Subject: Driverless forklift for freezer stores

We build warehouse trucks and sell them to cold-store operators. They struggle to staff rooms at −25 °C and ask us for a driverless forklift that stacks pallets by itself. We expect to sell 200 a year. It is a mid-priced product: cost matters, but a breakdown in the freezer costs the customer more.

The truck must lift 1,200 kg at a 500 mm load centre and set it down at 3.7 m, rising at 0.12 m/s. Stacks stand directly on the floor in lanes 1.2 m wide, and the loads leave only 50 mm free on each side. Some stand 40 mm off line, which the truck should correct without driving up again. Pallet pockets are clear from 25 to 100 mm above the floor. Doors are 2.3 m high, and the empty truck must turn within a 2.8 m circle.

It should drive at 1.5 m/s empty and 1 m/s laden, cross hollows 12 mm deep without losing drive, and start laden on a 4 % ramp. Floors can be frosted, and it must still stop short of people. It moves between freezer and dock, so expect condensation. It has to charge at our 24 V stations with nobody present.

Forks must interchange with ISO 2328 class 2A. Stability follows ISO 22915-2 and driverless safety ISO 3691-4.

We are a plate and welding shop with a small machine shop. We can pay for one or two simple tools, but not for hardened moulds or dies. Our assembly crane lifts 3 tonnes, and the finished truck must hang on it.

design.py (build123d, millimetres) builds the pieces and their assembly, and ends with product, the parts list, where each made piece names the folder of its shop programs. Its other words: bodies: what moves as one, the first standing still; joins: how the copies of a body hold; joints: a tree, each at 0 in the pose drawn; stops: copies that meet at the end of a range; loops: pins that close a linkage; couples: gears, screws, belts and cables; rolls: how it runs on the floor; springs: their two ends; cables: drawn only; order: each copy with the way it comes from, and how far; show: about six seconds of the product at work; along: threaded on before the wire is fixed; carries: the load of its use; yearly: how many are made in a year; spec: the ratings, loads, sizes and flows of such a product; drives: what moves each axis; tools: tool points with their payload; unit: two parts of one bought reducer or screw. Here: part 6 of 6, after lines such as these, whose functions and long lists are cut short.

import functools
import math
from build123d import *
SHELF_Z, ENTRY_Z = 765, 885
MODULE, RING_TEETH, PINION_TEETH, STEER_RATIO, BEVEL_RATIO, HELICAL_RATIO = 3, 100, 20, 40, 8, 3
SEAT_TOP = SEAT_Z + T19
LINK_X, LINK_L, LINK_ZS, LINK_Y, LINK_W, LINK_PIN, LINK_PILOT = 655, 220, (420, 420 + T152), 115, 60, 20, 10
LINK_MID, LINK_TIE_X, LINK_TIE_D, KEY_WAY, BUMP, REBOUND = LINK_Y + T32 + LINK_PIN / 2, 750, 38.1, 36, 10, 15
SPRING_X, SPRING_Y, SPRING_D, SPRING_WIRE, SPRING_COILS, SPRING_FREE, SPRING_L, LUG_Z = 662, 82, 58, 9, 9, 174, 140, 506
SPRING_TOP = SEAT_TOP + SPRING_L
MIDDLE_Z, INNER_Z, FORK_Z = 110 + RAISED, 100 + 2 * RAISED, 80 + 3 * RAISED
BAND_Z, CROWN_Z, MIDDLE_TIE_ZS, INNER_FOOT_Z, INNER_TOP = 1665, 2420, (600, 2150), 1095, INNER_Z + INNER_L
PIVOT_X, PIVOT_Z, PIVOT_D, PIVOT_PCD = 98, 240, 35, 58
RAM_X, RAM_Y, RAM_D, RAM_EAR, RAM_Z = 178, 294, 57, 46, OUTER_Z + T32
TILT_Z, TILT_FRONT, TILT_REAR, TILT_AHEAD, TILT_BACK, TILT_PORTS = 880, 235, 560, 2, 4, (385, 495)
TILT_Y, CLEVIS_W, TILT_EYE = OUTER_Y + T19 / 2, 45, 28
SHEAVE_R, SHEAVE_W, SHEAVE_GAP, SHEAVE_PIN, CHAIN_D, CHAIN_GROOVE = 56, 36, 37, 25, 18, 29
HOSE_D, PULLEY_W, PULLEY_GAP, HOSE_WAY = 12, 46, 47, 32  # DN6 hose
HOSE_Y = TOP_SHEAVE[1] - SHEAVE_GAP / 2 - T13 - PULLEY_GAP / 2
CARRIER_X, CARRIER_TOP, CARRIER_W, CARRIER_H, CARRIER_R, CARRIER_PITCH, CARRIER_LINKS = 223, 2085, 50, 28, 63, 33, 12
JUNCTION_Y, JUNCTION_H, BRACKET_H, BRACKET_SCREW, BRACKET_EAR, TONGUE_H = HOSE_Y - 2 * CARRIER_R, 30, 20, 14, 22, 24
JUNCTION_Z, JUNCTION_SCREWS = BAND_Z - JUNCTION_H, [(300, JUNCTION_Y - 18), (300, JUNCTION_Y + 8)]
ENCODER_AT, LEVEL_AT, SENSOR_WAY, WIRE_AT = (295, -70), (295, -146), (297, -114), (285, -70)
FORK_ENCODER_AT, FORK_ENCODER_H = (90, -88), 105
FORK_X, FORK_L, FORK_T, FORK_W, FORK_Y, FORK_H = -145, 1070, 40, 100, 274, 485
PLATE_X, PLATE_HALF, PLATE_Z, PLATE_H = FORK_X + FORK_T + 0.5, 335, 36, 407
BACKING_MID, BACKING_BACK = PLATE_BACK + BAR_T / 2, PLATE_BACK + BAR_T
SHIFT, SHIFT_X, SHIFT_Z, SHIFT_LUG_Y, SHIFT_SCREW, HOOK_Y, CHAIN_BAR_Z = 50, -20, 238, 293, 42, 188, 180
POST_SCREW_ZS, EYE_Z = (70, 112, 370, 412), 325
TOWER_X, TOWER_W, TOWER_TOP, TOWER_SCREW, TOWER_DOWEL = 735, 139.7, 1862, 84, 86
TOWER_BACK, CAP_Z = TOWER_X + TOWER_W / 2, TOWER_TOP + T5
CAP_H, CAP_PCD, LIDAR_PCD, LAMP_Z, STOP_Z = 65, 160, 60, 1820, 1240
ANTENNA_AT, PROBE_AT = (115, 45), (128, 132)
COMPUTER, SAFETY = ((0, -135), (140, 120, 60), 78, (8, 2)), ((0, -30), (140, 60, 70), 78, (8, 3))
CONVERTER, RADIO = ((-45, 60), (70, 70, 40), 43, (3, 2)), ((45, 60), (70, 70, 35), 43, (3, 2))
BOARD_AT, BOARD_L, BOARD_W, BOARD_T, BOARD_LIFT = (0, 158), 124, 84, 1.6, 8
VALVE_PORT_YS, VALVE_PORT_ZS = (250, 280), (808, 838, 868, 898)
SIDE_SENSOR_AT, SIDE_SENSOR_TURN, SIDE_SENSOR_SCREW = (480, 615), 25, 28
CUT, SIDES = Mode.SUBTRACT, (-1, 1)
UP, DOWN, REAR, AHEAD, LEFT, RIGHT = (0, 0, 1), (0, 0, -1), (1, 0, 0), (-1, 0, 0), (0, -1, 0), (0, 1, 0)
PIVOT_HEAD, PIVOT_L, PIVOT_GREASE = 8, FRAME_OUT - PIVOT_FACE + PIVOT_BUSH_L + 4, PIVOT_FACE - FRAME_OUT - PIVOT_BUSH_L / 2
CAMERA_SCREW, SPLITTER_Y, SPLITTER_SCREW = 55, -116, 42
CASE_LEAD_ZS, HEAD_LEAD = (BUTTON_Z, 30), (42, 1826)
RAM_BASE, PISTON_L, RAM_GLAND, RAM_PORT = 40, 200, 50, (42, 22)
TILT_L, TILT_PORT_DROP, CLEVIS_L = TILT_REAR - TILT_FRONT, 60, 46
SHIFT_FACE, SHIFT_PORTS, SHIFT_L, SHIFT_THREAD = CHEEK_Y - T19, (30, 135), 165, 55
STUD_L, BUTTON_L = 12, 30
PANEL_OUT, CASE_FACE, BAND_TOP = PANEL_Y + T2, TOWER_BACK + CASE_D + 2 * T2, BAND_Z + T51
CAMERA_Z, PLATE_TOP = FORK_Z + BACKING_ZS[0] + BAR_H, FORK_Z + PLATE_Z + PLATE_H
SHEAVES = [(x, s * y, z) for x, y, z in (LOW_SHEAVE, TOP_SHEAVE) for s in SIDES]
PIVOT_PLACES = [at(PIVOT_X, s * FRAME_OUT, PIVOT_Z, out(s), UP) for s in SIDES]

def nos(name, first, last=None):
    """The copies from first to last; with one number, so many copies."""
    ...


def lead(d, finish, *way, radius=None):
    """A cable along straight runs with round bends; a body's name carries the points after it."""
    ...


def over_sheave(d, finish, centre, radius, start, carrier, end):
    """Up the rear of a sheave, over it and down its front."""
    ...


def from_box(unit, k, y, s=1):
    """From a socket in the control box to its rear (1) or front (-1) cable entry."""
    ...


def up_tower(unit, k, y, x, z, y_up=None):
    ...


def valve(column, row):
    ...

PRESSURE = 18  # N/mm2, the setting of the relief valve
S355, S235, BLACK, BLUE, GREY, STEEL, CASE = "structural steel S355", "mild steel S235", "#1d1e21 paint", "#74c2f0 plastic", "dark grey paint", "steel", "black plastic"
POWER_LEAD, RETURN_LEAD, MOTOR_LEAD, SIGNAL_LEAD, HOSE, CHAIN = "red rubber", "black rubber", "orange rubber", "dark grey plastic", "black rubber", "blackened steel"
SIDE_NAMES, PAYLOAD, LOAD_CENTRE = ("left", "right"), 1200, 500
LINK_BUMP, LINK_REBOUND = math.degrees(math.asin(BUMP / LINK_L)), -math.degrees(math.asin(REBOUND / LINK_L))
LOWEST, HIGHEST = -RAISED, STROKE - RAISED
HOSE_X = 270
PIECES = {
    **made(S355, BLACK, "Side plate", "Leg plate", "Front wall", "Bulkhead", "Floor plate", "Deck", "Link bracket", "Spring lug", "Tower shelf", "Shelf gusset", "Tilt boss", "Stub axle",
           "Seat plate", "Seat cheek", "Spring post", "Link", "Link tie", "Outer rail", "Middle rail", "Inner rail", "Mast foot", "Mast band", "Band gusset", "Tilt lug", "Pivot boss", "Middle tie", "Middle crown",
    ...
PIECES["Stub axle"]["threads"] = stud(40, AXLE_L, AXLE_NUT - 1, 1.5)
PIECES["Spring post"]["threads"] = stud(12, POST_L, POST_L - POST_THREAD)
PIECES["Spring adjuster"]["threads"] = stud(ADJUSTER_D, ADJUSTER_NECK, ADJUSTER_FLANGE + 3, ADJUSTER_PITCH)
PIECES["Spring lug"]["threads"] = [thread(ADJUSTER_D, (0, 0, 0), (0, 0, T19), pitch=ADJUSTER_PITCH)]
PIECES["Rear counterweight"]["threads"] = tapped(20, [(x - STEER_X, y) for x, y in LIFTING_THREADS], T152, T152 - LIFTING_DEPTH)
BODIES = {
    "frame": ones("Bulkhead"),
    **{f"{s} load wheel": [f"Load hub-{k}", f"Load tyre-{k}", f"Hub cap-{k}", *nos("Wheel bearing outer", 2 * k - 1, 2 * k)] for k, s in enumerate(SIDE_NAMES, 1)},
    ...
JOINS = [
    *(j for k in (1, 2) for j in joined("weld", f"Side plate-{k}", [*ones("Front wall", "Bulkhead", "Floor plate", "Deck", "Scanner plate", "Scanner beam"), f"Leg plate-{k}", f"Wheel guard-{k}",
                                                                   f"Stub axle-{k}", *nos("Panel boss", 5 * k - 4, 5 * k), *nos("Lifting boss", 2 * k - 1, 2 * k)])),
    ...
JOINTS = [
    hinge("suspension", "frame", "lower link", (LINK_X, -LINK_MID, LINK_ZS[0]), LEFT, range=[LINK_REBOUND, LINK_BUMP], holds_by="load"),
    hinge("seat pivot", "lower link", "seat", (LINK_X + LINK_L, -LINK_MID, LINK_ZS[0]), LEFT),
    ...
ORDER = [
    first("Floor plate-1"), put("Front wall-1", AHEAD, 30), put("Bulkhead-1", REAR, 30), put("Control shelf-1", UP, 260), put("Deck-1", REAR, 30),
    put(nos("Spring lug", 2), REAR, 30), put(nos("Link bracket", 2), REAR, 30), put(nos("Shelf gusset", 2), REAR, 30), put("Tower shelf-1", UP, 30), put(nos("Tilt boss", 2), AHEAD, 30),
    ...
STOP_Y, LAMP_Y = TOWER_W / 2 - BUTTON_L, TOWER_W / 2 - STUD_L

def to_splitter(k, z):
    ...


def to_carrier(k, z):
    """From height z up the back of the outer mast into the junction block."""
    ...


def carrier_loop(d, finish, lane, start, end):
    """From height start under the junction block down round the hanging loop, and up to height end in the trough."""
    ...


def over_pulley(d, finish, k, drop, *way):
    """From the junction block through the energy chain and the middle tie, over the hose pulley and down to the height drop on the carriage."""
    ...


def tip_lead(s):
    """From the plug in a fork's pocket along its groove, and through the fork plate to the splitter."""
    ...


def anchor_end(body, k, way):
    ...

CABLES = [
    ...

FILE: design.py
    lead(4, SIGNAL_LEAD, (TOWER_X, LAMP_Y, LAMP_Z - 2), (TOWER_X, 0, LAMP_Z - 2), (TOWER_X + LAMP_Y, 0, LAMP_Z - 2)),
    lead(4, RETURN_LEAD, *up_tower(RADIO, 5, 30, 750, HEAD_LEAD[1] + 3, HEAD_LEAD[0] + 3), (TOWER_X + ANTENNA_AT[0], ANTENNA_AT[1], HEAD_LEAD[1] + 3), (TOWER_X + ANTENNA_AT[0], ANTENNA_AT[1], CAP_Z - STUD_L)),
    lead(4, RETURN_LEAD, *up_tower(BOARD_AT, 2, 40, 760, HEAD_LEAD[1] - 2, HEAD_LEAD[0] - 3), (TOWER_X + PROBE_AT[0], HEAD_LEAD[0] - 3, HEAD_LEAD[1] - 2), (TOWER_X + PROBE_AT[0], PROBE_AT[1] - 10, HEAD_LEAD[1] - 2)),
    # each side sensor has a plug and a slack loop behind its panel
    *(lead(4, SIGNAL_LEAD, *from_box(COMPUTER, k, s * 68, -1), (365, s * 68, ENTRY_Z), (365, s * 130, ENTRY_Z), (365, s * 200, 800), (365, s * 300, 800), (372, s * 316, 728), (372, s * 375, 728), (520, s * 400, 728),
           (520, s * 400, 480), (SIDE_SENSOR_AT[0], s * 400, 480), (SIDE_SENSOR_AT[0], s * 400, SIDE_SENSOR_AT[1]), (SIDE_SENSOR_AT[0], s * PANEL_OUT, SIDE_SENSOR_AT[1])) for k, s in zip((2, 8), SIDES)),
    *(lead(4, RETURN_LEAD, *from_box(SAFETY, k, y, -1), (335, y, ENTRY_Z), "outer mast", (HOSE_X + 8, y - 48, ENTRY_Z - 90), (HOSE_X, SENSOR_WAY[1] + u, 900), (HOSE_X, SENSOR_WAY[1] + u, 1200),
           (SENSOR_WAY[0] + u, SENSOR_WAY[1], 1550), (SENSOR_WAY[0] + u, SENSOR_WAY[1], BAND_TOP + 20), (SENSOR_WAY[0] + u, end, BAND_TOP + 20))
      for k, y, u, end in ((3, -20, 3, ENCODER_AT[1] - 30), (2, -35, -3, LEVEL_AT[1] + 18))),
    lead(4, RETURN_LEAD, *from_box(SAFETY, 8, -50, -1), (330, -50, ENTRY_Z), (330, -66, 330), "outer mast", (HOSE_X + 10, -66, 330), (HOSE_X + 10, -66, RAM_Z + 8), (FORK_ENCODER_AT[0] + 47, -66, RAM_Z + 8)),
    lead(6, RETURN_LEAD, *from_box(RADIO, 0, 9, -1), (335, 9, ENTRY_Z), *to_carrier(1, ENTRY_Z - 50)),
    lead(5, RETURN_LEAD, *from_box(SAFETY, 9, 1, -1), (335, 1, ENTRY_Z), *to_carrier(2, ENTRY_Z - 20)),
    over_pulley(6, RETURN_LEAD, 1, 285, (70, HOSE_Y - 3, FORK_Z + 285), (30, -20, FORK_Z + 285), "fork frame", (BACKING_MID, -20, FORK_Z + 285), (BACKING_MID, -20, CAMERA_Z + 42)),
    over_pulley(5, RETURN_LEAD, 2, 300, (70, HOSE_Y + 3, FORK_Z + 300), (30, SPLITTER_Y, FORK_Z + 300), "fork frame", *to_splitter(2, 300)),
    *(lead(4, RETURN_LEAD, "fork frame", (BACKING_MID, s * PLATE_HALF, FORK_Z + EYE_Z), *to_splitter(2 + s, EYE_Z)) for s in SIDES),
    *(tip_lead(s) for s in SIDES),
    lead(4, RETURN_LEAD, "fork frame", (BACKING_MID, 0, CAMERA_Z + 42), (BACKING_MID, 0, FORK_Z + 200), (BACKING_MID + 35, -70, FORK_Z + 200),
         "carriage", (SHIFT_X, -70, FORK_Z + SHIFT_Z), (SHIFT_X, SHIFT_FACE - SHIFT_L, FORK_Z + SHIFT_Z)),
    # the draw wires, each with its eye under a screw: one reads the rams' stroke, the other the height of the forks
    lead(1, STEEL, "outer mast", (*WIRE_AT, BAND_TOP + 62), "middle stage", (*WIRE_AT, CROWN_Z - 5)),
    lead(1, STEEL, "outer mast", (*FORK_ENCODER_AT, RAM_Z + FORK_ENCODER_H), "carriage", (*FORK_ENCODER_AT, FORK_Z + CHAIN_BAR_Z - 5)),
    lead(HOSE_D, HOSE, valve(1, 3), (300, *valve(1, 3)[1:]), "outer mast", (300, RAM_Y, RAM_Z + RAM_PORT[1]), (RAM_X + RAM_PORT[0], RAM_Y, RAM_Z + RAM_PORT[1])),
    lead(HOSE_D, HOSE, valve(1, 2), (316, *valve(1, 2)[1:]), (316, 275, 260), "outer mast", (316, -RAM_Y, 260), (316, -RAM_Y, RAM_Z + RAM_PORT[1]), (RAM_X + RAM_PORT[0], -RAM_Y, RAM_Z + RAM_PORT[1])),
    *(lead(9, HOSE, valve(column, row), (x, *valve(column, row)[1:]), (x, VALVE_PORT_YS[column], 745), (x, s * TILT_Y, 745), f"{name} tilt barrel", (x, s * TILT_Y, TILT_Z - TILT_PORT_DROP), radius=27)
      for column, (name, s) in enumerate(zip(SIDE_NAMES, SIDES)) for row, x in enumerate(TILT_PORTS[::-1])),
    *(lead(HOSE_D, HOSE, valve(0, row), (x, *valve(0, row)[1:]), (x, VALVE_PORT_YS[0], z), (x, 60, z), *to_carrier(k, z)) for row, k, x, z in ((3, 0, 303, 480), (2, 3, 316, 500))),
    *(over_pulley(HOSE_D, HOSE, k, SHIFT_Z, (58, y, FORK_Z + SHIFT_Z), (SHIFT_X + 36, y, FORK_Z + SHIFT_Z)) for k, y in zip((0, 3), SHIFT_PORTS)),
    *(carrier_loop(CARRIER_W / 2, CASE, s * CARRIER_W / 4, JUNCTION_Z - BRACKET_H, CARRIER_TOP - CARRIER_LINKS * CARRIER_PITCH) for s in SIDES),
    *(over_sheave(CHAIN_D, CHAIN, SHEAVES[k], SHEAVE_R, anchor_end("outer mast", k, UP), "middle stage", anchor_end("inner stage", 2 + k, DOWN)) for k in (0, 1)),
    *(over_sheave(CHAIN_D, CHAIN, SHEAVES[2 + k], SHEAVE_R, anchor_end("middle stage", 4 + k, UP), "inner stage", anchor_end("carriage", 6 + k, DOWN)) for k in (0, 1))]

LIFT_FORCE, SHIFT_FORCE = round(2 * math.pi * 22.5 ** 2 * PRESSURE, -3), round(math.pi * (25 ** 2 - 12.5 ** 2) * PRESSURE, -3)
TILT_TORQUE = round(2 * math.pi * (25 ** 2 - 12.5 ** 2) * PRESSURE * (TILT_Z - PIVOT_Z) / 1000, -3)
LOAD_POINT = [FORK_X - LOAD_CENTRE, 0, FORK_Z]

product = {
    "name": "Cold-store forklift AGV",
    "yearly": 200,
    "pieces": PIECES,
    "bodies": BODIES,
    "joins": JOINS,
    "joints": JOINTS,
    "loops": [{"between": ["upper link", "seat"], "at": [LINK_X + LINK_L, -LINK_MID, LINK_ZS[1]], "axis": list(LEFT)},
              *({"between": [f"{name} tilt rod", "outer mast"], "at": [TILT_FRONT, s * TILT_Y, TILT_Z], "axis": list(RIGHT)} for name, s in zip(SIDE_NAMES, SIDES))],
    "couples": [
        {"follows": "pinion", "drive": "steer", "ratio": -RING_TEETH / PINION_TEETH, "between": ["Pinion-1", "Ring gear-1"]},
        {"follows": "steering rotor", "drive": "pinion", "ratio": STEER_RATIO, "between": ["Reducer input-1", "Reducer output-1"], "unit": True},
        {"follows": "layshaft", "drive": "drive", "ratio": BEVEL_RATIO, "between": ["Gearbox layshaft-1", "Gearbox output-1"], "unit": True},
        {"follows": "drive rotor", "drive": "layshaft", "ratio": -HELICAL_RATIO, "between": ["Gearbox input-1", "Gearbox layshaft-1"], "unit": True},
        {"follows": "inner lift", "drive": "lift", "ratio": 1, "cable": True},
        {"follows": "carriage lift", "drive": "inner lift", "ratio": 1, "cable": True}],
    "stops": [{"joint": "suspension", "at": LINK_BUMP, "between": ["Spring post-1", "Spring adjuster-1"]}, {"joint": "suspension", "at": LINK_REBOUND, "between": ["Droop nut-1", "Spring adjuster-1"]},
              *({"joint": "lift", "at": end, "between": ["Lift rod-1", "Lift barrel-1"]} for end in (LOWEST, HIGHEST)),
              *({"joint": "side shift", "at": s * SHIFT, "between": ["Shift rod-1", "Shift barrel-1"]} for s in SIDES)],
    "springs": [{"copy": f"Spring-{k}", "from": ["seat", [SPRING_X, s * SPRING_Y, SEAT_TOP]], "to": ["frame", [SPRING_X, s * SPRING_Y, SPRING_TOP]]} for k, s in enumerate(SIDES, 1)],
    "rolls": {"along": list(REAR), "driven_by": "drive", "wheels": [["drive", "Drive tyre-1"], *([f"{s} load wheel", f"Load tyre-{k}"] for k, s in enumerate(SIDE_NAMES, 1)),
                                                                   *([f"caster wheel {k}", f"Caster wheel-{k}"] for k in range(1, 5))]},

    # Lift and tilt have two cylinders each, of which one is named; the brake of a cylinder is its poppet valve
    "drives": [
        {"joint": "drive", "by": ["Drive stator-1", "Drive rotor-1"], "rated": 127, "peak": 400, "speed": 850, "brake": True},  # rated at the motor's top speed
        {"joint": "steer", "by": ["Steering stator-1", "Steering rotor-1"], "rated": 228, "peak": 570, "speed": 90},
        {"joint": "lift", "by": ["Lift barrel-1", "Lift rod-1"], "rated": LIFT_FORCE, "peak": LIFT_FORCE, "speed": 40, "brake": True},
        {"joint": "tilt", "by": ["Tilt barrel-1", "Tilt rod-1"], "rated": TILT_TORQUE, "peak": TILT_TORQUE, "speed": 2, "brake": True},
        {"joint": "side shift", "by": ["Shift barrel-1", "Shift rod-1"], "rated": SHIFT_FORCE, "peak": SHIFT_FORCE, "speed": 50, "brake": True}],
    "tools": [{"on": "Fork plate-1", "at": LOAD_POINT, "payload_kg": PAYLOAD}],
    "carries": [{"on": nos("Fork", 2), "newtons": round(PAYLOAD * 9.81)}],
    "cables": CABLES,
    "order": ORDER,
    "show": [{"move": {"lift": 30, "tilt": 3}, "seconds": 0.6}, {"move": {"drive": 400}, "seconds": 0.9}, {"move": {"lift": -440}, "seconds": 1}, {"move": {"steer": 90}, "seconds": 0.5},
             {"move": {"steer": 0, "lift": HIGHEST, "tilt": 0}, "seconds": 1.6}, {"move": {"drive": 0, "side shift": SHIFT}, "seconds": 0.9}, {"move": {"lift": 0, "side shift": 0}, "seconds": 1}],
    "spec": {"grams": 2630000, "volts": 24, "size": [2395, 1020, 2970], "hot": {name: 40 for name in nos("Heater", 2)},
             "flows": [{"of": "grease", "in": list((place * Pos(Z=PIVOT_HEAD - 9)).position), "out": list((place * Pos(0, 1 - PIVOT_D / 2, PIVOT_GREASE)).position), "bore": 2} for place in PIVOT_PLACES]}}
